**Air-operated manifold valve for rinse water**

**Who and why**
- Builders of wafer spin rinse dryers need deionised water to flow past the valve all the time, because still water breeds bacteria. Only a forward branch is switched.
- The water reaches the wafer. Nothing may shed into it, and it may touch no metal.

**Duty**
- Shut without air, and shut on loss of air. Opens for about 60 s per rinse.
- Holds 5 bar cold, in run and branch together, and 2.5 bar at 80 °C.
- Branch flow of at least 8 l/min at 1 bar drop.
- 300,000 openings before a wear part is changed, with the tubes left connected.
- Shows by eye whether it is open.
- An internal leak must show outside and not enter the air line.
- Acid fumes surround the valve. Machine shake may twist each run tube by 0.2 N m, and no joint may work loose.

**Connections**
- Three flare ends for 12.7 x 9.5 mm tube: 3/4-20 UNEF, nose 14.3 mm diameter and 14.8 mm long. Two are in line, and the branch faces forward.
- Pilot air: 10-32 UNF, 4.8 mm deep, facing forward. Clean dry air at 4.1 to 5.5 bar.
- Bolted from below by two M5 screws, 32 mm apart along the run and 24 mm across it.

**Limits**
- 160 mm along the run, 75 mm front to back, 115 mm high, without tubes and nuts.
- 400 g, because it hangs on a thin panel.

**Business**
- 2,000 a year.
- Factory cost of 160 dollars at most, and 60,000 dollars for all tooling.
- We make fluoropolymer valves. Assembly is by hand in a small cleanroom.

# The design

**1. What the pressures ask for**

I size for 5.5 bar of water, a tenth above the brief. The hard case for closing is full pressure in run and branch with no air. The hard case for opening is 4.1 bar of air with no help from the water. The hard case for the joints is 5.5 bar of air and water together.

**2. Switching the branch without a sliding seal in the water**

A tee with a separate valve needs two more flare ends between them. Each is about 30 mm long, so the stack would stand about 140 mm high against 115. I put the valve directly on a block that holds the run.

A stem sliding through an O-ring would rub particles into the water. A poppet with a flexing web has no rubbing seal there. It lifts 1.6 mm from a 6.3 mm seat, which opens a ring of π x 6.3 x 1.6 = 32 mm², matching the bore's 31 mm².

**3. A short block with separate run ends**

Sintered PTFE suits the water but cannot be injection moulded, so the block is milled. With its flare ends in one piece, the billet would be 141 mm long and weigh about 520 g. A 58.5 x 39 x 43.5 mm billet weighs 215 g. The cost aim therefore favours separate ends.

These are moulded in PFA. Turning one would use 78 g of rod for a 21 g part, and 4,000 a year justify the mould. Each has 17.5 mm of 11/16-20 thread. Its O-ring seals radially on a lip, so the seal does not depend on how far the collar is tightened.

**4. A branch in one piece with the valve body**

The body is 30 mm square with a 16 mm chamber, which leaves 7 mm of wall. That is too little for a screwed fitting and its seal, so the branch is part of the PTFE body. The body's spigot uses the same 12.5 x 1.5 FFKM ring as the fittings. One size serves all three O-ring joints in the water.

**5. A web that flexes and a rim that is not clamped**

The diaphragm is modified PTFE with a 0.25 mm web. A thicker web would strain more in bending. A PVDF retainer backs it against the water.

A clamped PTFE rim would creep and lose its load. This rim is a tongue 1.85 mm wide in a 1.75 mm groove. It seals by the grip on its flanks, not by the screws' pull. That grip relaxes too, so the seal has to be tested after long runs at 80 °C.

An M3 stud joins poppet and piston. Its hole stops 1.6 mm above the sealing face, so the steel stays dry.

**6. Spring against water, air against spring**

- Water acts on a circle about midway across the web: 12.3 mm diameter, 119 mm² x 0.55 MPa = 65 N.
- The spring has a rate of about 15 N/mm. Compressed 6.5 mm it gives 99 N shut, and at 8.1 mm 123 N open.
- Seal drag is estimated at 14 N, which leaves 20 N on the seat. Its land of 6.3 to 7.7 mm then carries 1.3 MPa.
- A 24 mm piston with a 5.7 mm stem gives 427 mm² x 0.41 MPa = 175 N. Spring, friction and web need up to about 158 N. A 22 mm piston would give 145 N and fail.

The piston's own PVDF stem bears on the short poppet, so little PTFE lies under the spring's load. The piston stays 1.5 mm above the retainer when shut, so the poppet can creep and still reach the seat. When open, its rim meets a shoulder in the housing before the spring goes solid.

**7. Clamping soft plastic**

Four M3 screws at 0.15 N m pull about 250 N each, 1,000 N in all. Air and water lift the housing with at most about 345 N.

An ordinary M3 nut would press on PTFE at about 15 MPa. Two 6 x 32 mm bars of 316 steel, each taking two screws, press at about 3 MPa. The lock washers lie flat at this pull, so they follow creep only once much of it is lost. The pull left after hot and cold runs has to be measured against the 345 N before release.

**8. Keeping the fittings from unscrewing**

A twist of 0.2 N m is 17 N at a PEEK pin 11.8 mm from the run's axis. Each collar has four forks, so one lies within 45 degrees of where the thread seats. That is 0.16 mm of travel, and the thread needs no timing. A wrench on the hexagon takes the flare nut's torque.

**9. A light, clear, dry top**

The housing holds about 10 cm³ of material. In stainless steel it would weigh 80 g instead of 9 g and take the valve past 400 g. Clear PP resists the fumes and shows the indicator rising in its dome. A rise of 1.6 mm is hard to judge without a mark, so the dome steps in by 0.3 mm halfway up that rise. It narrows upward, so the step needs no side core.

The room above the web drains through a 1 mm hole in the retainer to a slot at the rear. The stem seal stands between that room and the pilot air.

**How each piece is made**

- Block: milled dry from PTFE plate, with flat port floors and room for the taps.
- Body: milled, with seat, groove and recess in one set-up. The branch is then turned.
- Diaphragm: the wetted side is turned on solid rod, then the dry side on a nest that backs the web.
- Piston and retainer: turned from PVDF rod, with running faces and grooves in one chucking. The piston's cup is milled.
- Run fittings: moulded with two side cores, so no parting line crosses a nose or seal.
- Housing: moulded round the air port insert with one side core. The cylinder is bored afterwards, so it has no draft.
- Screw caps, vent plug and front plugs: small PP mouldings.
- Nut bars, lock pins and air port insert: turned from bar.
- Spring: coiled, with its ends ground. Label: die cut.

**Bought**

M3 x 60 screws, washers, lock washers, M3 x 12 stud with locking coat, M5 self-tapping inserts, and FFKM and FKM O-rings.

**Assembly**

1. Wash and dry the wetted pieces.
2. Screw the mounting inserts into the base. Screw in the fittings with their seals, turn each to the nearest fork and press in its pin.
3. Press in the nut bars with their slots upright. Lay the body seal and set the body on.
4. Fit the air seals. Screw the stud into the piston, pass the stem through the retainer and screw on the poppet.
5. Press this cartridge into the body and add the spring.
6. Press the vent plug into the housing. Fit the housing and tighten the screws crosswise. Retighten after a day.
7. Test for leaks, then add caps, front plugs and label.

**Check against the brief**

- Size: met, 141 x 64.5 x 102 mm against 160 x 75 x 115.
- Mass: met, 340 g against 400.
- Flare ends, pilot port and M5 threads: met. Drawn are 3/4-20 UNEF with noses of 14.3 x 14.8 mm, 10-32 UNF 4.8 mm deep, and M5 at 32 x 24 mm.
- No wetted metal: met. The water touches only PTFE, PFA and FFKM.
- Shedding: to be tested. No seal slides in the water.
- Shut without air at 5 bar: to be tested. The margin is about 20 N at 5.5 bar, and each 0.5 mm of creep costs 8 N.
- 5 bar cold: to be tested. The branch nose sees about 1.1 MPa.
- 2.5 bar at 80 °C: to be tested, since hot PTFE creeps faster.
- Opening at 4.1 bar: to be tested. About 17 N remains at the highest friction estimate.
- Pilot air at 5.5 bar: to be tested. The housing's thinnest wall carries about 7 MPa.
- Flow of 8 l/min: to be tested. Seat, ring gap and passage, each about 31 mm², give about 9 l/min in series.
- 300,000 openings: missed. The web's surface strain is estimated at 4% over the stroke, and at 6% when shut under full pressure, which is past yield. This is the valve's weakest point. Web and retainer must be reshaped to bring the strain below yield before the cycling test. A wider web would push harder against the spring, so the forces in section 6 then have to be worked out again.
- Change of wear parts with tubes connected: met. Once the water is off, four screws free the actuator and diaphragm from above. They free the body too, so it must be held down meanwhile. The three water tubes stay on, and the air tube lifts with the housing.
- Open or shut by eye: to be tested. The indicator rises only 1.6 mm. Its tip stands 0.8 mm below the dome's step when shut and 0.8 mm above it when open.
- Leak shown outside and kept out of the air line: to be tested with a split web.
- Tube twist: to be tested. The pin's 17 N presses the mouth of its PTFE hole at about 4 MPa, and PTFE creeps. Whether tie screws, stud and inserts stay tight in the machine's shake is to be tested too.
- Acid fumes: to be tested. Caps and plugs cover the screw heads and nut bars, but the washers' edges and the air port stay exposed, and the vent lets fumes reach the spring.
- Cost of 160 dollars and tooling of 60,000 dollars: not costed, so not shown. Both sums have to be worked out before release. The short block, moulded fittings, single FFKM ring size and PP housing serve them.

The need for moving water is missed. The run is always open, but when the valve is shut, about 29 mm of riser between run and seat holds still water. The brief wants none, so the run must pass through the chamber round the poppet, and the branch must leave through the seat. Block and body then need a new layout, whose height, flow and cost have to be worked out, and the reshaped web must bear the run's pressure all the time, not only while the valve is open.

**Open points, not yet in the model that follows**

- Still riser: holds up release.
- Overstrained web: holds up release.

design.py (build123d, millimetres) builds the pieces and their assembly, and ends with product, the parts list, where each made piece names the folder of its shop programs. Its other words: bodies: what moves as one, the first standing still; joins: how the copies of a body hold; joints: a tree, each at 0 in the pose drawn; stops: copies that meet at the end of a range; springs: their two ends; order: each copy with the way it comes from, and how far; show: about six seconds of the product at work; stands: false if it is held, hung or bolted down; mounted: what a wall, door or bench holds; flexes: a piece that bends as the hinge; part_of: the larger machine; yearly: how many are made in a year; spec: the ratings, loads, sizes and flows of such a product; tolerances: datums, sizes and fits that matter, by piece.

FILE: design.py
"""Air-operated PTFE manifold valve: an open run, and a branch that a spring keeps shut."""
from math import radians, tan

from build123d import *


PLAY = 0.1  # off the diameter of what slips or slides in a bore
GRIP = 0.1  # on the diameter of what is pressed into a bore
LEAD = 0.3  # lead-in chamfers
MOUTH, MOUTH_L = 1, 1.4  # a bore that an O-ring enters opens by so much, at 20 degrees (ISO 3601-2)
DRAFT = 1
SLOPE = tan(radians(DRAFT))

# Flare port for 1/2 inch tube; the 3/4-20 UNEF nut thread is drawn plain
FLARE_D, FLARE_PITCH, FLARE_CHAMFER = 19.05, 1.27, 1.5
NOSE_D, NOSE_L, NOSE_ROUND, BORE = 14.3, 14.8, 2, 9.5

# Manifold block
BLOCK_L, BLOCK_W, BLOCK_H, BLOCK_R, BLOCK_CHAMFER = 58.5, 39, 43.5, 1, 0.7
RUN_Z = BLOCK_H / 2
LINE_ZS, LINE_DEPTH = (9.7, 29), 0.15
LABEL_L, LABEL_H, LABEL_T, LABEL_R, LABEL_Z = 43.5, 15, 0.1, 1.5, 19.5
PORT_D, PORT_BORE, PORT_THREAD, PORT_STEP, PORT_DEPTH = 17.46, 16.2, 19.5, 21.5, 25  # 11/16-20 UN
RUN_D, SEAL_BORE, SEAL_LEAD = 11, 15.3, 1.2
GLAND_D, GLAND_DEPTH, SOCKET_D, SOCKET_DEPTH = 15.7, 1.15, 11.9, 3.2  # face seal under the body
MOUNTS = [(-16, -12), (16, 12)]  # two M5 inserts in the base, 40 apart and clear of the ports
MOUNT_THREAD, MOUNT_D, MOUNT_L, MOUNT_HOLE, MOUNT_DEPTH = 5, 8, 10, 7.1, 13

# Run fitting, measured from the block's end face
FITTING_L, COLLAR_W, COLLAR_D, COLLAR_END = 41.3, 20.4, 26.5, 3
HEX_AF, HEX_START, HEX_END = 19.05, 5.3, 12.3
HEX_D = 20.8  # corners eased to thin the moulded wall
STUB_THREAD, STUB_L = 17.5, 24.7  # one diameter of thread, all that the block has room for
BORE_STEP, BORE_WAIST, WAIST_Z = 10.2, 9.2, 24
LIP_D, LIP_L = 13, 1.7  # its O-ring seals radially, however far the collar is tightened
PIN_D, PIN_PROUD, PIN_RISE = 2.4, 4.8, 11.8
PIN_DEPTH, BARBS, BARB_PITCH, BARB_ROOT = 8, 3, 1.5, 2.1
FORKS, FORK_W, FORK_H, CRADLE_D = 4, 10, 2, 2.8  # one lies within 45 degrees of where the collar seats

# Tie screws, their caps and their nuts
TIE, SCREW_D, SCREW_HOLE, HEAD_D, HEAD_H = 22.6, 3, 3.4, 5.5, 3
KEY_AF, KEY_DEPTH, KNURLS = 2.5, 1.65, 36
WASHER_D, WASHER_T, LOCK_D, LOCK_T, WASHER_BORE = 6, 0.5, 5.6, 1, 3.2
CAP_D, CAP_ROOF = 6.9, 1.2
RIBS, RIB_R, RIB_H = 3, 0.3, 0.15  # crush ribs in the cap and on the vent plug
PLUG_D, PLUG_L, PLUG_WALL, PLUG_RING, BAR_Z = 8.5, 3, 0.9, 4, 36
SCREW_L, SCREW_DEPTH, BAR_D, BAR_L, BAR_LEAD, SLOT_W, SLOT_DEPTH = 60, 12.5, 6, 32, 0.6, 1.5, 1
PLUG_BEAD_D, BEAD_L, BEAD_LEAD = 8.8, 1, 0.7
BAR_HOLE, BAR_DEPTH = BAR_D - GRIP, (BLOCK_W + BAR_L) / 2

# Valve body, measured from the block's top
BODY_W, BODY_H, BODY_R = 30, 24.5, 3.7
BRANCH_Z, BRANCH_TIP, ORIFICE, PASSAGE_RISE = 13.3, 45, 6.3, 1.5
BRANCH_FLOOR, SPIGOT_L = 12, 3
CHAMBER_D, CHAMBER_Z, CHAMBER_TOP, SEAT_Z, SEAT_D, SEAT_BASE = 16, 11.5, 22, 13, 7.7, 9
GROOVE_IN, GROOVE_OUT, GROOVE_Z = 19.5, 23, 19.6  # grips the diaphragm's tongue on both flanks
RECESS_D, RECESS_Z, WEEP_W, WEEP_DEPTH = 25, 23, 1.5, 1

# Diaphragm, measured from the seat
STROKE, WEB_T, WEB_R, SAG = 1.6, 0.25, 0.4, 0.55  # the stroke is a quarter of the seat's bore
SLEEVE_D, KNEE_R, DIP_D, BROW_D, BEND_R = 5.9, 1.4, 13, 17.4, 4  # the three bends of the web
POPPET_D, POPPET_H, EDGE_R, NECK_D, NECK_Z, SHOULDER_Z = 8.2, 3.5, 0.2, 6.6, 4.5, 7.8
STUD_D, STUD_PITCH, STUD_L, STUD_Z, STUD_KEY, STUD_SOCKET = 3, 0.5, 12, 3.2, 1.5, 2
TAP_DRILL, RUN_OUT = 2.5, 0.8  # the tap goes so far past the stud, and the drill past the tap
RIM_TOP, TONGUE_Z = RECESS_Z - SEAT_Z, GROOVE_Z - SEAT_Z
TONGUE_IN, TONGUE_OUT = GROOVE_IN - GRIP, GROOVE_OUT + GRIP

# Housing, measured from its foot
HOUSING_H, LEDGE_Z, NOTCH_R, CORED_D, CORED_Z = 25.8, 22.8, 4.1, 3.9, 19.4
FACET_FROM, FACET_TO, FACET_DEPTH = 3.7, 8.6, 0.4
DOME_D, DOME_TOP, DOME_WALL = 6.2, 34, 1.2
PIP_D, PIP_H, PIP_X, PIP_Y = 4.2, 3, 4.1, -7
BOSS_D, BOSS_FACE, AIR_Z, VENT_Z = 9.6, 18.2, 10.2, 20.3
INSERT_D, AIR_THREAD, AIR_PITCH, AIR_HOLE = 7, 4.83, 0.794, 2  # pilot port 10-32 UNF
VENT_D, VENT_HOLE = 5, 1.2
POCKET_DEPTH, VENT_L, ANCHOR_D, ANCHOR_W = 4.8, 4.2, 6.4, 1.3
CYLINDER_D, REGISTER_D, REGISTER_Z = 24, 26, 5.3
ROOF_Z, CUP_D = 23.5, 16.6

# Retainer, piston and spring, measured from the housing's foot
STATIC_Z, PISTON_SEAL_Z, PISTON_TOP, INDICATOR_D, INDICATOR_TOP = 2.5, 16.4, 19.2, 3, 30.3
PISTON_Z, CUP_Z, CUP_R, SKIRT_D, SKIRT_TOP, HUB_D, HUB_TOP = 6.8, 9, 0.5, 22, 13.2, 8, 21.2
CYLINDER_TOP = PISTON_TOP + STROKE  # the piston's rim stops here, beside the wall, and spares the roof
MARK_D, MARK_Z = 5.4, INDICATOR_TOP + STROKE / 2  # the dome steps in here, halfway up the indicator's rise
STEM_D, STEM_END, GUIDE_R = 5.7, 5.3, 0.6
STATIC_ROOT, STEM_ROOT, SMALL_GROOVE, PISTON_ROOT, PISTON_GROOVE = 23.7, 8.3, 2, 19.7, 3.2
BACKING_D, BACKING_R, THROAT_D, HOLLOW = 11, 5, 7.4, 1.8  # the shape of the open web
DRAIN_D, DRAIN_Z, FLANGE_Z = 1, 0.2, 0.8
SPRING_D, WIRE, COILS, SPRING_FREE = 15.8, 2, 3.5, 21  # 99 N shut, 123 N open; 5.5 bar under the web lifts 65 N
GROUND = 0.05  # the last cut on each end of the spring

# O-rings, bore and cord; drawn free, not squeezed
PISTON_SEAL, RETAINER_SEAL = (19.5, 2.5), (23.5, 1.5)
PORT_SEAL, STEM_SEAL = (12.5, 1.5), (5.5, 1.5)

# Heights in the product; the tie screws (0.15 N m) draw the housing flat onto the body
HOUSING_Z = BLOCK_H + BODY_H
SCREW_Z = HOUSING_Z + LEDGE_Z + WASHER_T + LOCK_T
RETAINER_FOOT = RECESS_Z - BODY_H
STEM_FOOT = SEAT_Z + SHOULDER_Z - BODY_H
POPPET_TAP, STEM_TAP = SHOULDER_Z - STUD_Z + RUN_OUT, STUD_Z + STUD_L - SHOULDER_Z + RUN_OUT

UP = (Align.CENTER, Align.CENTER, Align.MIN)
DOWN = (Align.CENTER, Align.CENTER, Align.MAX)
TIES = [(x * TIE / 2, y * TIE / 2) for x, y in ((-1, -1), (1, -1), (1, 1), (-1, 1))]


def half_section(*points):
    """What is revolved about z: points are (diameter, z) or (diameter, z, corner radius)."""
    with BuildSketch(Plane.XZ) as half:
        Polygon(*[(p[0] / 2, p[1]) for p in points], align=None)
        for d, z, radius in (p for p in points if len(p) == 3):
            fillet(half.vertices().sort_by_distance((d / 2, z, 0))[0], radius)
    return half.sketch


def flare_outline(tip):
    """From the end of the nut thread over the nose to the mouth."""
    shoulder = tip - NOSE_L
    return [(FLARE_D, shoulder - FLARE_CHAMFER), (FLARE_D - 2 * FLARE_CHAMFER, shoulder),
            (NOSE_D, shoulder), (NOSE_D - NOSE_L * SLOPE, tip, NOSE_ROUND), (BORE, tip)]


def groove(d, root, z, width):
    return [(d, z - width / 2), (root, z - width / 2), (root, z + width / 2), (d, z + width / 2)]


def make_manifold_block():
    front = Plane.XZ.offset(BLOCK_W / 2)
    with BuildPart() as block:
        with BuildSketch():
            RectangleRounded(BLOCK_L, BLOCK_W, BLOCK_R)
        extrude(amount=BLOCK_H)
        chamfer(block.edges().filter_by(Plane.XY), BLOCK_CHAMFER)
        # The run, with a threaded port and a lock pin hole at each end
        for side in (1, -1):
            with Locations(Plane((side * BLOCK_L / 2, 0, 0), x_dir=(0, side, 0), z_dir=(side, 0, 0))):
                with Locations((0, RUN_Z)):
                    CounterBoreHole(PORT_BORE / 2, PORT_D / 2, PORT_THREAD, PORT_STEP)
                    CounterBoreHole(RUN_D / 2, SEAL_BORE / 2, PORT_DEPTH, BLOCK_L / 2)
                with Locations((0, RUN_Z, -PORT_STEP)):
                    Cone(SEAL_BORE / 2, PORT_BORE / 2, SEAL_LEAD, align=DOWN, mode=Mode.SUBTRACT)
                with Locations((0, RUN_Z + PIN_RISE)):
                    Hole(PIN_D / 2, PIN_DEPTH)
        # Riser, socket and seal gland for the body; tie screw holes
        with Locations((0, 0, BLOCK_H)):
            Hole(ORIFICE / 2, BLOCK_H - RUN_Z)
            CounterBoreHole(SOCKET_D / 2, GLAND_D / 2, GLAND_DEPTH, SOCKET_DEPTH)
            with Locations(*TIES):
                Hole(SCREW_HOLE / 2, SCREW_DEPTH)
        # Cross holes for the nut bars and their plugs
        with Locations(front), Locations((-TIE / 2, BAR_Z), (TIE / 2, BAR_Z)):
            CounterBoreHole(BAR_HOLE / 2, PLUG_D / 2, PLUG_L, BAR_DEPTH)
            with Locations((0, 0, -PLUG_L)):
                Cylinder((PLUG_BEAD_D + PLAY) / 2, BEAD_L, align=UP, mode=Mode.SUBTRACT)
        # Pilot holes for the mounting inserts
        with Locations(*MOUNTS):
            Cylinder(MOUNT_HOLE / 2, MOUNT_DEPTH, align=UP, mode=Mode.SUBTRACT)
        # Two fine lines across the front
        with BuildSketch(Plane.YZ), Locations(*[(-BLOCK_W / 2, z) for z in LINE_ZS]):
            RegularPolygon(LINE_DEPTH, 4)
        extrude(amount=BLOCK_L / 2, both=True, mode=Mode.SUBTRACT)
    return block.part


def make_run_fitting():
    """Along z, with z = 0 at the block's end face. The mould parts on the xz plane."""
    pilot, gland, half, bevel = SEAL_BORE - PLAY, LIP_L - STUB_L, COLLAR_W / 2, 0.6
    with BuildPart() as fitting:
        # Hexagon, held by a wrench against the flare nut; square collar, which seats on the block
        with BuildSketch(Plane.XY.offset(HEX_START)):
            RegularPolygon(HEX_AF / 2, 6, major_radius=False)
        extrude(amount=HEX_END - HEX_START)
        with BuildSketch():
            Trapezoid(COLLAR_W, half, 90 - DRAFT, align=(Align.CENTER, Align.MIN))
            mirror(about=Plane.XZ)
            with PolarLocations(half - LEAD, FORKS):  # forks for the lock pin, which reach past its middle
                Trapezoid(FORK_W, FORK_H + LEAD, 45, rotation=-90, align=(Align.CENTER, Align.MIN))
            with PolarLocations(PIN_RISE, FORKS):
                Circle(CRADLE_D / 2, mode=Mode.SUBTRACT)
        extrude(amount=COLLAR_END)
        # Their corners are rounded off, and their faces coned for draft
        revolve(half_section((0, 0), (PORT_D, 0), (COLLAR_D, PLAY / 2),
                             (COLLAR_D, COLLAR_END - LEAD), (PORT_D, COLLAR_END), (PORT_D, HEX_START),
                             (HEX_D, HEX_START + LEAD), (HEX_D, HEX_END - LEAD), (PORT_D, HEX_END), (0, HEX_END)),
                mode=Mode.INTERSECT)
        # Lip, pilot, port thread, neck and flare end
        revolve(half_section((0, -STUB_L), (LIP_D, -STUB_L), (LIP_D, gland), (pilot, gland),
                             (pilot, -STUB_THREAD - bevel), (PORT_D, -STUB_THREAD), (PORT_D, HEX_END),
                             (FLARE_D, HEX_END + bevel), *flare_outline(FITTING_L), (0, FITTING_L)))
        revolve(half_section((0, -STUB_L), (RUN_D, -STUB_L), (BORE_STEP, WAIST_Z - 3), (BORE_WAIST, WAIST_Z),
                             (BORE, FITTING_L), (0, FITTING_L)), mode=Mode.SUBTRACT)
    return fitting.part


def pin_outline():
    """From the buried end, over the barbs that the PTFE creeps behind, to the free end."""
    d, length = PIN_D + GRIP, PIN_DEPTH + PIN_PROUD
    barbs = [(size, (n + 1) * BARB_PITCH) for n in range(BARBS) for size in (d, BARB_ROOT)]
    return [(BARB_ROOT, 0), *barbs, (d, (BARBS + 1) * BARB_PITCH), (d, length - LEAD), (d - 2 * LEAD, length)]


def make_lock_pin():
    with BuildPart() as pin:
        revolve(half_section((0, 0), *pin_outline(), (0, PIN_DEPTH + PIN_PROUD)))
    return pin.part


def make_nut_bar():
    """Takes two tie screws, and spreads their pull over the PTFE. It is pressed in with its slot upright."""
    with BuildPart() as bar:
        Cylinder(BAR_D / 2, BAR_L, rotation=(90, 0, 0))
        chamfer(bar.edges().filter_by(GeomType.CIRCLE), BAR_LEAD)
        with Locations(Plane.XZ.offset(BAR_L / 2)):
            Box(SLOT_W, BAR_D, SLOT_DEPTH, align=DOWN, mode=Mode.SUBTRACT)
        with Locations((0, 0, BAR_D / 2)), GridLocations(0, TIE, 1, 2):
            CounterSinkHole(SCREW_D / 2, SCREW_D / 2 + LEAD, counter_sink_angle=90)
    return bar.part


def make_front_plug():
    """A cup, closed at the face that shows (z = 0)."""
    with BuildPart() as plug:
        revolve(half_section((0, 0), (PLUG_D + GRIP, 0), (PLUG_D + GRIP, BEAD_L - PLUG_L), (PLUG_BEAD_D, BEAD_L - PLUG_L),
                             (PLUG_BEAD_D, BEAD_LEAD - PLUG_L), (PLUG_D - PLAY, -PLUG_L), (0, -PLUG_L)))
        with Locations((0, 0, -PLUG_WALL)):
            Cylinder(PLUG_D / 2 - PLUG_WALL, PLUG_L, align=DOWN, mode=Mode.SUBTRACT)
        with BuildSketch():
            Circle(PLUG_RING / 2)
            Circle(PLUG_RING / 2 - LEAD, mode=Mode.SUBTRACT)
        extrude(amount=-LINE_DEPTH, mode=Mode.SUBTRACT)
    return plug.part


def make_label():
    with BuildPart() as label:
        with BuildSketch():
            RectangleRounded(LABEL_L, LABEL_H, LABEL_R)
        extrude(amount=LABEL_T)
    return label.part


def make_valve_body():
    spigot, flank = SOCKET_D - PLAY, (SEAT_BASE - SEAT_D) / 2
    forward = Plane((0, 0, BRANCH_Z), x_dir=(1, 0, 0), z_dir=(0, -1, 0))
    with BuildPart() as body:
        with BuildSketch():
            RectangleRounded(BODY_W, BODY_W, BODY_R)
            with Locations(*TIES):
                Circle(SCREW_HOLE / 2, mode=Mode.SUBTRACT)
        extrude(amount=BODY_H)
        Cylinder(spigot / 2, SPIGOT_L, align=DOWN)
        chamfer(body.edges().sort_by(Axis.Z)[0], LEAD)
        # Inlet, raised seat, chamber, the groove for the diaphragm's tongue and the recess for the retainer
        revolve(half_section((0, -SPIGOT_L), (ORIFICE, -SPIGOT_L), (ORIFICE, SEAT_Z), (SEAT_D, SEAT_Z),
                             (SEAT_BASE, SEAT_Z - flank), (SEAT_BASE, CHAMBER_Z), (CHAMBER_D, CHAMBER_Z),
                             (CHAMBER_D, CHAMBER_TOP), (GROOVE_IN, CHAMBER_TOP), (GROOVE_IN, GROOVE_Z),
                             (GROOVE_OUT, GROOVE_Z), (GROOVE_OUT, RECESS_Z), (RECESS_D, RECESS_Z),
                             (RECESS_D, BODY_H - LEAD), (RECESS_D + 2 * LEAD, BODY_H), (0, BODY_H)), mode=Mode.SUBTRACT)
        # Branch port, its bore, and the passage from the chamber
        branch = half_section((0, BODY_W / 2), (FLARE_D, BODY_W / 2), *flare_outline(BRANCH_TIP), (0, BRANCH_TIP))
        revolve(forward * branch, Axis(forward.origin, forward.z_dir))
        with Locations(forward.offset(BRANCH_FLOOR)):
            Cylinder(BORE / 2, BRANCH_TIP, align=UP, mode=Mode.SUBTRACT)
            with Locations((0, PASSAGE_RISE)):
                Hole(ORIFICE / 2, BRANCH_FLOOR - CHAMBER_D / 2 + 1)
        # Weep slot at the rear
        with Locations((0, BODY_W / 2, BODY_H)):
            Box(WEEP_W, BODY_W - CHAMBER_D, WEEP_DEPTH, align=DOWN, mode=Mode.SUBTRACT)
    return body.part


def poppet_side():
    """From the sealing face to the neck. A soft collet holds the side while the poppet is screwed on."""
    return [(POPPET_D, 0, EDGE_R), (POPPET_D, POPPET_H), (NECK_D, NECK_Z, WEB_R)]


def wet_web():
    """From the neck to the tongue."""
    high, low = RIM_TOP - WEB_T, RIM_TOP - WEB_T - SAG
    return [(NECK_D, low, KNEE_R - (NECK_D - SLEEVE_D) / 2), (DIP_D, low, BEND_R + WEB_T), (BROW_D, high, BEND_R - WEB_T),
            (TONGUE_IN, high, WEB_R)]


def dry_web():
    """From the rim to the shoulder for the stem."""
    return [(TONGUE_OUT, RIM_TOP), (BROW_D, RIM_TOP, BEND_R), (DIP_D, RIM_TOP - SAG, BEND_R),
            (SLEEVE_D, RIM_TOP - SAG, KNEE_R), (SLEEVE_D, SHOULDER_Z, EDGE_R)]


def make_diaphragm():
    """Poppet, web and tongue in one piece. The tongue seals by its grip in the groove, not by the screws' pull."""
    with BuildPart() as diaphragm:
        revolve(half_section((0, 0), *poppet_side(), *wet_web(), (TONGUE_IN, TONGUE_Z), (TONGUE_OUT, TONGUE_Z),
                             *dry_web(), (0, SHOULDER_Z)))
        chamfer(diaphragm.edges().filter_by(GeomType.CIRCLE).filter_by_position(Axis.Z, TONGUE_Z - PLAY, TONGUE_Z + PLAY), LEAD)
        with Locations((0, 0, SHOULDER_Z)):
            CounterBoreHole(TAP_DRILL / 2, STUD_D / 2, POPPET_TAP, POPPET_TAP + RUN_OUT)
    return diaphragm.part


def backing():
    """The retainer's underside, on which the water lays the web."""
    return [(GROOVE_IN, RETAINER_FOOT), (BACKING_D, RETAINER_FOOT, BACKING_R), (THROAT_D, RETAINER_FOOT + HOLLOW),
            (STEM_D + PLAY, RETAINER_FOOT + HOLLOW)]


def make_retainer():
    """Stands in the body's recess: keeps the tongue down, backs the web, guides the stem and centres the housing."""
    spigot, flange, guide = RECESS_D - PLAY, REGISTER_D - PLAY, STEM_D + PLAY
    with BuildPart() as retainer:
        revolve(half_section((flange, REGISTER_Z), *reversed(groove(flange, STATIC_ROOT, STATIC_Z, SMALL_GROOVE)),
                             (flange, FLANGE_Z), (spigot, FLANGE_Z), (spigot, RETAINER_FOOT), *backing(),
                             *groove(guide, STEM_ROOT, STATIC_Z, SMALL_GROOVE), (guide, REGISTER_Z, GUIDE_R)))
        # The dry side of the web breathes to the weep slot
        with Locations((0, 0, DRAIN_Z)):
            Cylinder(DRAIN_D / 2, RECESS_D / 2, rotation=(-90, 0, 0), align=UP, mode=Mode.SUBTRACT)
    return retainer.part


def piston_side():
    """From the stem's end, with its lead-in for the seal, to the foot of the head."""
    return [(STEM_END, STEM_FOOT), (STEM_D, STEM_FOOT + 2 * LEAD), (STEM_D, PISTON_Z, CUP_R), (SKIRT_D - 2 * LEAD, PISTON_Z),
            (SKIRT_D, PISTON_Z + LEAD), (SKIRT_D, SKIRT_TOP), (CYLINDER_D - 2 * PLAY, SKIRT_TOP + LEAD)]


def piston_crown():
    """The hub and the indicator."""
    return [(HUB_D, PISTON_TOP), (HUB_D, HUB_TOP, CUP_R), (INDICATOR_D, HUB_TOP, LEAD), (INDICATOR_D, INDICATOR_TOP, 0.8),
            (0, INDICATOR_TOP)]


def make_piston():
    """Its own stem carries the spring's load down to the poppet, so that little PTFE can creep under it."""
    head = CYLINDER_D - 2 * PLAY
    with BuildPart() as piston:
        revolve(half_section((0, STEM_FOOT), *piston_side(), *groove(head, PISTON_ROOT, PISTON_SEAL_Z, PISTON_GROOVE),
                             (head, PISTON_TOP), (CUP_D, PISTON_TOP), (CUP_D, CUP_Z, CUP_R), (HUB_D, CUP_Z, CUP_R),
                             *piston_crown()))
        with Locations(Plane((0, 0, STEM_FOOT), z_dir=(0, 0, -1))):
            CounterBoreHole(TAP_DRILL / 2, STUD_D / 2, STEM_TAP, STEM_TAP + RUN_OUT)
    return piston.part


def make_housing():
    dome_bore, dome_roof = DOME_D - 2 * DOME_WALL, DOME_TOP - DOME_WALL
    with BuildPart() as housing:
        with BuildSketch():
            RectangleRounded(BODY_W, BODY_W, BODY_R)
        extrude(amount=HOUSING_H, taper=DRAFT)
        # Two shallow facets on each side, between its middle strip and the corner pillars
        with BuildSketch(*[Rot(0, 0, a) * Pos(0, BODY_W / 2) * Rot(DRAFT, 0, 0) for a in range(0, 360, 90)]):
            Polygon((FACET_FROM, 0), (FACET_TO - FACET_DEPTH, -FACET_DEPTH), (FACET_TO + 1, 1), align=None)
            mirror(about=Plane.YZ)
        extrude(amount=DOME_TOP, both=True, mode=Mode.SUBTRACT)
        # Corner ledges for the screw heads
        with BuildSketch(Plane.XY.offset(LEDGE_Z)), GridLocations(TIE + 2 * NOTCH_R, TIE + 2 * NOTCH_R, 2, 2):
            RectangleRounded(4 * NOTCH_R, 4 * NOTCH_R, NOTCH_R)
        extrude(amount=HOUSING_H - LEDGE_Z, taper=-DRAFT, mode=Mode.SUBTRACT)
        # Indicator dome and two pips
        with BuildSketch(Plane.XY.offset(HOUSING_H)), Locations((-PIP_X, PIP_Y), (PIP_X, PIP_Y)):
            Circle(PIP_D / 2)
        extrude(amount=PIP_H, taper=DRAFT)
        fillet(housing.edges().group_by(Axis.Z)[-1], 1)
        for d, foot, top in ((DOME_D, HOUSING_H, MARK_Z), (MARK_D, MARK_Z, DOME_TOP)):
            with BuildSketch(Plane.XY.offset(foot)):
                Circle(d / 2)
            extrude(amount=top - foot, taper=DRAFT)
        fillet(housing.edges().group_by(Axis.Z)[-1], 1)
        # Bosses of the pilot port and the vent, whose hole runs on as a fine groove across the piston's stop
        with BuildSketch(Plane.XZ.offset(BOSS_FACE - POCKET_DEPTH)), Locations((0, AIR_Z), (0, VENT_Z)):
            Circle(BOSS_D / 2)
        extrude(amount=POCKET_DEPTH, taper=DRAFT)
        for z, pocket, hole in ((AIR_Z, INSERT_D, AIR_HOLE), (VENT_Z, VENT_D, VENT_HOLE)):
            with Locations(Plane.XZ.offset(BOSS_FACE)), Locations((0, z)):
                CounterBoreHole(hole / 2, pocket / 2, POCKET_DEPTH, BOSS_FACE)
        with BuildSketch(Plane.XZ.offset(BOSS_FACE - POCKET_DEPTH / 2)), Locations((0, AIR_Z)):
            Circle(INSERT_D / 2)
            Circle(ANCHOR_D / 2, mode=Mode.SUBTRACT)
        extrude(amount=ANCHOR_W / 2, both=True)
        # Register for the retainer, cylinder, spring seat and the inside of the dome
        revolve(half_section((0, 0), (REGISTER_D + MOUTH, 0), (REGISTER_D, MOUTH_L), (REGISTER_D, REGISTER_Z),
                             (CYLINDER_D + MOUTH, REGISTER_Z), (CYLINDER_D, REGISTER_Z + MOUTH_L),
                             (CYLINDER_D, CYLINDER_TOP), (CUP_D, CYLINDER_TOP, 0.8),
                             (CUP_D - 2 * SLOPE * (ROOF_Z - CYLINDER_TOP), ROOF_Z), (dome_bore, ROOF_Z, LEAD),
                             (dome_bore - 2 * SLOPE * (dome_roof - ROOF_Z), dome_roof, 0.5), (0, dome_roof)),
                mode=Mode.SUBTRACT)
        # Tie screw holes, cored wider from below
        with Locations(*TIES):
            Cone(CORED_D / 2, (SCREW_HOLE + PLAY) / 2, CORED_Z, align=UP, mode=Mode.SUBTRACT)
            with Locations((0, 0, CORED_Z)):
                Cone((SCREW_HOLE - PLAY) / 2, SCREW_HOLE / 2, LEDGE_Z - CORED_Z, align=UP, mode=Mode.SUBTRACT)
    return housing.part


def make_air_port_insert():
    """Knurled and grooved for the plastic that is moulded round it; 10-32 UNF inside."""
    with BuildPart() as insert:  # the knurl is not drawn
        revolve(half_section((0, -POCKET_DEPTH), (INSERT_D, -POCKET_DEPTH),
                             *groove(INSERT_D, ANCHOR_D, -POCKET_DEPTH / 2, ANCHOR_W), (INSERT_D, 0), (0, 0)))
        CounterSinkHole(AIR_THREAD / 2, AIR_THREAD / 2 + LEAD, counter_sink_angle=90)
    return insert.part


def make_vent_plug():
    """A cup, open outward, with a pierced floor."""
    with BuildPart() as plug:
        with BuildSketch():
            Circle((VENT_D + GRIP) / 2)
            with PolarLocations(VENT_D / 2 + RIB_H - RIB_R, RIBS):
                Circle(RIB_R)
        extrude(amount=BEAD_LEAD - VENT_L)
        with Locations((0, 0, -VENT_L)):
            Cone(VENT_D / 2 - PLAY, (VENT_D + GRIP) / 2, BEAD_LEAD, align=UP)
        with BuildSketch():
            Circle(VENT_D / 2 - PLUG_WALL)
        extrude(amount=VENT_L - PLUG_WALL, dir=(0, 0, -1), taper=DRAFT, mode=Mode.SUBTRACT)
        Hole(VENT_HOLE / 2)
    return plug.part


def make_screw_cap():
    with BuildPart() as cap:
        with BuildSketch():
            Circle(CAP_D / 2)
        extrude(amount=HEAD_H + CAP_ROOF, taper=DRAFT / 2)
        fillet(cap.edges().sort_by(Axis.Z)[-1], 0.8)
        with BuildSketch():
            Circle((HEAD_D - GRIP / 2) / 2)
            with PolarLocations(HEAD_D / 2 - RIB_H + RIB_R, RIBS):
                Circle(RIB_R, mode=Mode.SUBTRACT)
        extrude(amount=HEAD_H, mode=Mode.SUBTRACT)
    return cap.part


def make_tie_screw():
    with BuildPart() as screw:
        Cylinder(HEAD_D / 2, HEAD_H, align=UP)
        Cylinder(SCREW_D / 2, SCREW_L, align=DOWN)
        ends = screw.edges().sort_by(Axis.Z)
        chamfer([ends[0], ends[-1]], LEAD)
        with BuildSketch(Plane.XY.offset(HEAD_H)):
            RegularPolygon(KEY_AF / 2, 6, major_radius=False)
        extrude(amount=-KEY_DEPTH, mode=Mode.SUBTRACT)
        with BuildSketch(Plane.XY.offset(LEAD)), PolarLocations(HEAD_D / 2, KNURLS):
            RegularPolygon(0.1, 4)
        extrude(amount=HEAD_H, mode=Mode.SUBTRACT)
    return screw.part


def make_poppet_stud():
    with BuildPart() as stud:
        Cylinder(STUD_D / 2, STUD_L, align=DOWN)
        chamfer(stud.edges().sort_by(Axis.Z)[0], LEAD)
        with BuildSketch():
            RegularPolygon(STUD_KEY / 2, 6, major_radius=False)
        extrude(amount=-STUD_SOCKET, mode=Mode.SUBTRACT)
    return stud.part


def make_ring(outside, bore, height, split=0):
    with BuildPart() as ring:
        with BuildSketch():
            Circle(outside / 2)
            Circle(bore / 2, mode=Mode.SUBTRACT)
            if split:
                Rectangle(split, outside, align=(Align.CENTER, Align.MIN), mode=Mode.SUBTRACT)
        extrude(amount=height)
    return ring.part


def make_spring():
    with BuildPart() as spring:
        with BuildSketch(Plane.XY.offset(GROUND)):
            Circle(SPRING_D / 2)
            Circle(SPRING_D / 2 - WIRE, mode=Mode.SUBTRACT)
        extrude(amount=ROOF_Z - CUP_Z)
    return spring.part


def make_o_ring(bore, cord):
    with BuildPart() as ring:
        Torus((bore + cord) / 2, cord / 2)
    return ring.part


if __name__ == "__main__":
    fitting, port_seal, pin = make_run_fitting(), make_o_ring(*PORT_SEAL), make_lock_pin()
    bar, plug, screw, cap = make_nut_bar(), make_front_plug(), make_tie_screw(), make_screw_cap()
    washer = make_ring(WASHER_D, WASHER_BORE, WASHER_T)
    lock_washer = make_ring(LOCK_D, WASHER_BORE, LOCK_T, split=0.3)  # pressed flat by the screw
    insert = make_ring(MOUNT_D, MOUNT_THREAD, MOUNT_L)  # its cutting slot is not drawn
    ends = [Rot(0, 0, a) * Location((0, -BLOCK_L / 2, RUN_Z), (90, 0, 0)) for a in (-90, 90)]
    forward = (90, 0, 0)
    assembly = Compound(children=[
        Location((0, 0, 0)) * make_manifold_block(),  # Manifold block-1
        *[Location((x, y, 0)) * insert for x, y in MOUNTS],  # Mounting insert
        *[end * fitting for end in ends],  # Run fitting
        *[end * Pos(0, 0, LIP_L / 2 - STUB_L) * port_seal for end in ends],  # Port seal
        *[end * Pos(0, PIN_RISE, -PIN_DEPTH) * pin for end in ends],  # Lock pin
        *[Location((x, 0, BAR_Z)) * bar for x in (-TIE / 2, TIE / 2)],  # Nut bar
        *[Location((x, -BLOCK_W / 2, BAR_Z), forward) * plug for x in (-TIE / 2, TIE / 2)],  # Front plug
        Location((0, -BLOCK_W / 2, LABEL_Z), forward) * make_label(),  # Label-1
        Location((0, 0, BLOCK_H - GLAND_DEPTH / 2)) * port_seal,  # Port seal-3
        Location((0, 0, BLOCK_H)) * make_valve_body(),  # Valve body-1
        Location((0, 0, BLOCK_H + SEAT_Z)) * make_diaphragm(),  # Diaphragm-1
        Location((0, 0, BLOCK_H + SEAT_Z + STUD_Z), (180, 0, 0)) * make_poppet_stud(),  # Poppet stud-1
        Location((0, 0, HOUSING_Z)) * make_retainer(),  # Retainer-1
        Location((0, 0, HOUSING_Z + STATIC_Z)) * make_o_ring(*RETAINER_SEAL),  # Retainer seal-1
        Location((0, 0, HOUSING_Z + STATIC_Z)) * make_o_ring(*STEM_SEAL),  # Stem seal-1
        Location((0, 0, HOUSING_Z)) * make_piston(),  # Piston-1
        Location((0, 0, HOUSING_Z + PISTON_SEAL_Z)) * make_o_ring(*PISTON_SEAL),  # Piston seal-1
        Location((0, 0, HOUSING_Z + CUP_Z - GROUND)) * make_spring(),  # Spring-1
        Location((0, 0, HOUSING_Z)) * make_housing(),  # Housing-1
        Location((0, -BOSS_FACE, HOUSING_Z + AIR_Z), forward) * make_air_port_insert(),  # Air port insert-1
        Location((0, -BOSS_FACE, HOUSING_Z + VENT_Z), forward) * make_vent_plug(),  # Vent plug-1
        *[Location((x, y, HOUSING_Z + LEDGE_Z)) * washer for x, y in TIES],  # Washer
        *[Location((x, y, SCREW_Z - LOCK_T)) * lock_washer for x, y in TIES],  # Lock washer
        *[Location((x, y, SCREW_Z)) * screw for x, y in TIES],  # Tie screw
        *[Location((x, y, SCREW_Z)) * cap for x, y in TIES],  # Screw cap
    ])


def copies(name, count):
    return [f"{name}-{n + 1}" for n in range(count)]


def put(names, way, travel):
    return {"put": names, "from": way, "travel": travel}


def fit(d, z, size, **finish):
    return {"at": [d / 2, 0, z], "size": size, **finish}


def level(d, z, **finish):
    return {"at": [d / 2, 0, z], "place": 0.05, **finish}


ABOVE, BELOW, FRONT, LEFT, RIGHT = [0, 0, 1], [0, 0, -1], [0, -1, 0], [-1, 0, 0], [1, 0, 0]
RUN_TIP = BLOCK_L / 2 + FITTING_L
FLARE, ORING = "1/2 inch flare, 3/4-20 UNEF", "ORING {}x{}"

product = {
    "name": "PTFE pneumatic manifold valve",
    "yearly": 2000,
    "part_of": "wafer spin rinse dryer",
    "pieces": {
        "Manifold block": {"folder": "manifold_block", "material": "PTFE", "finish": "white plastic", "threads": [
            {"male": False, "d": PORT_D, "pitch": FLARE_PITCH, "from": [side * BLOCK_L / 2, 0, RUN_Z],
             "to": [side * (BLOCK_L / 2 - PORT_THREAD), 0, RUN_Z]} for side in (-1, 1)]},
        "Valve body": {"folder": "valve_body", "material": "PTFE", "finish": "white plastic"},
        # Of a modified, high-flex grade of PTFE
        "Diaphragm": {"folder": "diaphragm", "material": "PTFE", "finish": "white plastic", "threads": [
            {"male": False, "d": STUD_D, "pitch": STUD_PITCH, "from": [0, 0, SHOULDER_Z], "to": [0, 0, SHOULDER_Z - POPPET_TAP]}]},
        "Run fitting": {"folder": "run_fitting", "material": "PFA", "finish": "#e6e8f0 plastic", "threads": [
            {"male": True, "d": PORT_D, "pitch": FLARE_PITCH, "from": [0, 0, 0], "to": [0, 0, -STUB_THREAD]},
            {"male": True, "d": FLARE_D, "pitch": FLARE_PITCH, "from": [0, 0, HEX_END], "to": [0, 0, FITTING_L - NOSE_L]}]},
        "Lock pin": {"folder": "lock_pin", "material": "PEEK", "finish": "#9a7b45 plastic"},
        "Nut bar": {"folder": "nut_bar", "material": "stainless steel 316", "finish": "blackened steel"},
        "Front plug": {"folder": "front_plug", "material": "PP", "finish": "clear"},
        "Label": {"folder": "label", "material": "PET", "finish": "#e4e2da plastic"},
        "Retainer": {"folder": "retainer", "material": "PVDF", "finish": "#cbc5a8 plastic"},
        "Piston": {"folder": "piston", "material": "PVDF", "finish": "#cbc5a8 plastic", "threads": [
            {"male": False, "d": STUD_D, "pitch": STUD_PITCH, "from": [0, 0, STEM_FOOT], "to": [0, 0, STEM_FOOT + STEM_TAP]}]},
        # Of hard-drawn spring wire
        "Spring": {"folder": "spring", "material": "stainless steel 304", "finish": "stainless steel"},
        "Housing": {"folder": "housing", "material": "PP", "finish": "clear"},
        "Air port insert": {"folder": "air_port_insert", "material": "stainless steel 303", "finish": "stainless steel"},
        "Vent plug": {"folder": "vent_plug", "material": "PP", "finish": "#e6e8f0 plastic"},
        "Screw cap": {"folder": "screw_cap", "material": "PP", "finish": "clear"},
        "Tie screw": {"bought": "ISO4762 M3x60", "material": "stainless steel 304", "finish": "stainless steel"},
        "Washer": {"bought": "small washer ISO 7092 M3, A2", "material": "stainless steel 304", "finish": "stainless steel"},
        "Lock washer": {"bought": "spring lock washer DIN 7980 M3, A2", "material": "stainless steel 304",
                        "finish": "stainless steel"},
        # With an all-round polyamide locking coat (DIN 267-28) over its whole length, so that neither end works loose
        "Poppet stud": {"bought": "ISO4026 M3x12", "material": "stainless steel 316", "finish": "stainless steel"},
        "Mounting insert": {"bought": "self-tapping threaded insert M5, M8x1 outside, 10 long", "material": "stainless steel 303",
                            "finish": "stainless steel", "threads": [
            {"male": True, "d": MOUNT_D, "pitch": -1, "from": [0, 0, 0], "to": [0, 0, MOUNT_L]},
            {"male": False, "d": MOUNT_THREAD, "pitch": 0.8, "from": [0, 0, 0], "to": [0, 0, MOUNT_L]}]},
        "Port seal": {"bought": ORING.format(*PORT_SEAL), "material": "rubber FFKM", "finish": "white rubber"},
        "Retainer seal": {"bought": ORING.format(*RETAINER_SEAL), "material": "rubber FKM", "finish": "black rubber"},
        "Stem seal": {"bought": ORING.format(*STEM_SEAL), "material": "rubber FKM", "finish": "black rubber"},
        "Piston seal": {"bought": ORING.format(*PISTON_SEAL), "material": "rubber FKM", "finish": "black rubber"},
    },
    # Of the diaphragm only the poppet moves: the web flexes and the tongue stays
    "bodies": {"frame": ["Manifold block-1"], "poppet": ["Diaphragm-1", "Poppet stud-1", "Piston-1", "Piston seal-1"]},
    "joins": [
        *[[name, "Manifold block-1", "press"] for name in copies("Lock pin", 2) + copies("Nut bar", 2)],
        *[[name, "Manifold block-1", "snap"] for name in copies("Front plug", 2)],
        *[[f"Screw cap-{n}", f"Tie screw-{n}", "press"] for n in (1, 2, 3, 4)],
        ["Housing-1", "Air port insert-1", "overmould"],
        ["Vent plug-1", "Housing-1", "press"],
        ["Label-1", "Manifold block-1", "glue"],  # it only clings, by its own pressure-sensitive adhesive
        ["Diaphragm-1", "Valve body-1", "press"],
    ],
    "joints": [{"name": "lift", "type": "slide", "on": "frame", "moves": "poppet", "at": [0, 0, BLOCK_H + RECESS_Z],
                "axis": ABOVE, "range": [0, STROKE], "flexes": "Diaphragm-1"}],
    "stops": [{"joint": "lift", "at": 0, "between": ["Diaphragm-1", "Valve body-1"]},
              {"joint": "lift", "at": STROKE, "between": ["Piston-1", "Housing-1"]}],
    "springs": [{"copy": "Spring-1", "from": ["poppet", [0, 0, HOUSING_Z + CUP_Z]],
                 "to": ["frame", [0, 0, HOUSING_Z + ROOF_Z]]}],
    # Fittings, inserts, stud, poppet and tie screws are screwed in, and O-rings are stretched or folded into place
    "order": [
        {"put": ["Manifold block-1"]},
        put(copies("Mounting insert", 2), BELOW, 15),
        {"group": "left port", "steps": [{"put": ["Run fitting-1"]}, put(["Port seal-1"], RIGHT, 10)]},
        put(["@left port"], LEFT, 30), put(["Lock pin-1"], LEFT, 55),
        {"group": "right port", "steps": [{"put": ["Run fitting-2"]}, put(["Port seal-2"], LEFT, 10)]},
        put(["@right port"], RIGHT, 30), put(["Lock pin-2"], RIGHT, 55),
        put(copies("Nut bar", 2), FRONT, 45),
        put(["Port seal-3"], ABOVE, 10),
        put(["Valve body-1"], ABOVE, 15),
        {"group": "cartridge", "steps": [
            {"put": ["Retainer-1"]},
            put(["Stem seal-1"], ABOVE, 10),
            put(["Retainer seal-1"], BELOW, 10),
            {"group": "plunger", "steps": [
                {"put": ["Piston-1"]}, put(["Piston seal-1"], ABOVE, 20), put(["Poppet stud-1"], BELOW, 15)]},
            put(["@plunger"], ABOVE, 20),
            put(["Diaphragm-1"], BELOW, 15)]},
        put(["@cartridge"], ABOVE, 20),
        put(["Spring-1"], ABOVE, 30),
        {"group": "cover", "steps": [
            {"put": ["Air port insert-1"]},
            put(["Housing-1"], [0, 1, 0], 10),  # it is moulded round the insert, not pushed on
            put(["Vent plug-1"], FRONT, 10)]},
        put(["@cover"], ABOVE, 40),
        put(copies("Washer", 4), ABOVE, 15),
        put(copies("Lock washer", 4), ABOVE, 15),
        put(copies("Tie screw", 4), ABOVE, 75),
        put(copies("Screw cap", 4), ABOVE, 15),
        put(copies("Front plug", 2), FRONT, 10),
        put(["Label-1"], FRONT, 10),
    ],
    "show": 2 * [{"move": {"lift": STROKE}, "seconds": 1.5}, {"move": {"lift": 0}, "seconds": 1.5}],
    "stands": False,
    "mounted": ["Manifold block-1"],
    "tolerances": {
        "Manifold block": {
            "general": "ISO 2768-mK", "datums": [[BODY_W / 2, 0, BLOCK_H], [SOCKET_D / 2, 0, BLOCK_H - 2]], "features": [
                fit(SOCKET_D, BLOCK_H - 2, "H10"), level(GLAND_D - 1, BLOCK_H - GLAND_DEPTH, ra=0.8),
                *[{"at": [side * (BLOCK_L / 2 - PORT_DEPTH + 1), SEAL_BORE / 2, RUN_Z], "size": "H9", "ra": 0.8}
                  for side in (-1, 1)]]},
        "Run fitting": {
            "general": "ISO 2768-mK", "datums": [[LIP_D / 2 + 0.5, 0, LIP_L - STUB_L], [LIP_D / 2, 0, 1 - STUB_L]], "features": [
                fit(LIP_D, 1 - STUB_L, "js11", ra=0.8), fit(SEAL_BORE - PLAY, -PORT_STEP, "h11")]},
        "Valve body": {
            "general": "ISO 2768-mK", "datums": [[BODY_W / 2 - 1, 0, BODY_H], [RECESS_D / 2, 0, RECESS_Z + 0.5]], "features": [
                fit(SOCKET_D - PLAY, -SPIGOT_L / 2, "h10"), fit(RECESS_D, RECESS_Z + 0.5, "H9"),
                fit(GROOVE_IN, GROOVE_Z + 1, "js9", ra=0.8), fit(GROOVE_OUT, GROOVE_Z + 1, "JS9", ra=0.8),
                level((ORIFICE + SEAT_D) / 2, SEAT_Z, ra=0.8), level(GROOVE_OUT - 1, GROOVE_Z), level(RECESS_D - 1, RECESS_Z)]},
        "Diaphragm": {
            "general": "ISO 2768-fH", "datums": [[TONGUE_OUT / 2 - 1, 0, RIM_TOP], [TONGUE_OUT / 2, 0, TONGUE_Z + 1]], "features": [
                fit(TONGUE_IN, TONGUE_Z + 1, "JS8", ra=0.8), fit(TONGUE_OUT, TONGUE_Z + 1, "js8", ra=0.8),
                level(ORIFICE, 0, ra=0.8), level(TONGUE_OUT - 2, TONGUE_Z), level(STEM_END - 1, SHOULDER_Z)]},
        "Retainer": {
            "general": "ISO 2768-fH", "datums": [[CUP_D / 2, 0, REGISTER_Z], [(RECESS_D - PLAY) / 2, 0, 0]], "features": [
                fit(RECESS_D - PLAY, 0, "h9"), fit(REGISTER_D - PLAY, REGISTER_Z - 1, "h9"),
                fit(STEM_D + PLAY, REGISTER_Z - 1, "H9"), level(GROOVE_OUT - 1, RETAINER_FOOT),
                fit(STATIC_ROOT, STATIC_Z, "h9", ra=1.6), fit(STEM_ROOT, STATIC_Z, "H9", ra=1.6)]},
        "Piston": {
            "general": "ISO 2768-fH", "datums": [[STEM_D / 2, 0, STATIC_Z]], "features": [
                fit(STEM_D, STATIC_Z, "h9", ra=0.4), fit(CYLINDER_D - 2 * PLAY, PISTON_TOP - 0.5, "h9"),
                fit(PISTON_ROOT, PISTON_SEAL_Z, "h9", ra=1.6)]},
        "Housing": {
            "general": "ISO 2768-mK", "datums": [[BODY_W / 2 - 1, 0, 0], [REGISTER_D / 2, 0, STATIC_Z]], "features": [
                fit(CYLINDER_D, PISTON_SEAL_Z, "H9", ra=0.4), fit(REGISTER_D, STATIC_Z, "H9", ra=0.8),
                level(REGISTER_D - MOUTH / 2, REGISTER_Z), level(CYLINDER_D - 1, CYLINDER_TOP)]},
    },
    "spec": {
        "size": [2 * RUN_TIP, BRANCH_TIP + BLOCK_W / 2, HOUSING_Z + DOME_TOP],
        "grams": 340,
        "bar": 5.5,  # of cold water, in run and branch alike; PTFE bears half of it at 80 C
        "range_c": [5, 80],  # of the water
        "celsius": [5, 50],  # of the air round the valve
        "meets": ["deionised water"],
        "wetted": ["Manifold block-1", "Valve body-1", "Diaphragm-1", *copies("Run fitting", 2), *copies("Port seal", 3)],
        "mates": [["Run fitting-1", FLARE, [-RUN_TIP, 0, RUN_Z], LEFT],
                  ["Run fitting-2", FLARE, [RUN_TIP, 0, RUN_Z], RIGHT],
                  ["Valve body-1", FLARE, [0, -BRANCH_TIP, BLOCK_H + BRANCH_Z], FRONT],
                  ["Air port insert-1", "10-32 UNF", [0, -BOSS_FACE, HOUSING_Z + AIR_Z], FRONT],
                  *[[name, "M5"] for name in copies("Mounting insert", 2)]],
        # Over the seat the way is a ring gap as high as the stroke, with more area than the bore
        "flows": [{"of": "water", "bar": 5.5, "in": [1 - RUN_TIP, 0, RUN_Z], "out": [RUN_TIP - 1, 0, RUN_Z], "bore": BORE_WAIST},
                  {"of": "water", "bar": 5.5, "in": [1 - RUN_TIP, 0, RUN_Z], "out": [0, 1 - BRANCH_TIP, BLOCK_H + BRANCH_Z],
                   "open": {"lift": STROKE}, "shut": {"lift": 0}, "bore": ORIFICE}],
        "work": [{"drive": "lift", "by": "fluid", "out": "lift", "travel": STROKE, "rated": 175}],  # pilot air at 4.1 bar
        # The housing is under pressure only below the piston
        "loads": [{"in": name, "bar": 5.5} for name in ("Manifold block-1", "Valve body-1", "Housing-1")],
    },
}
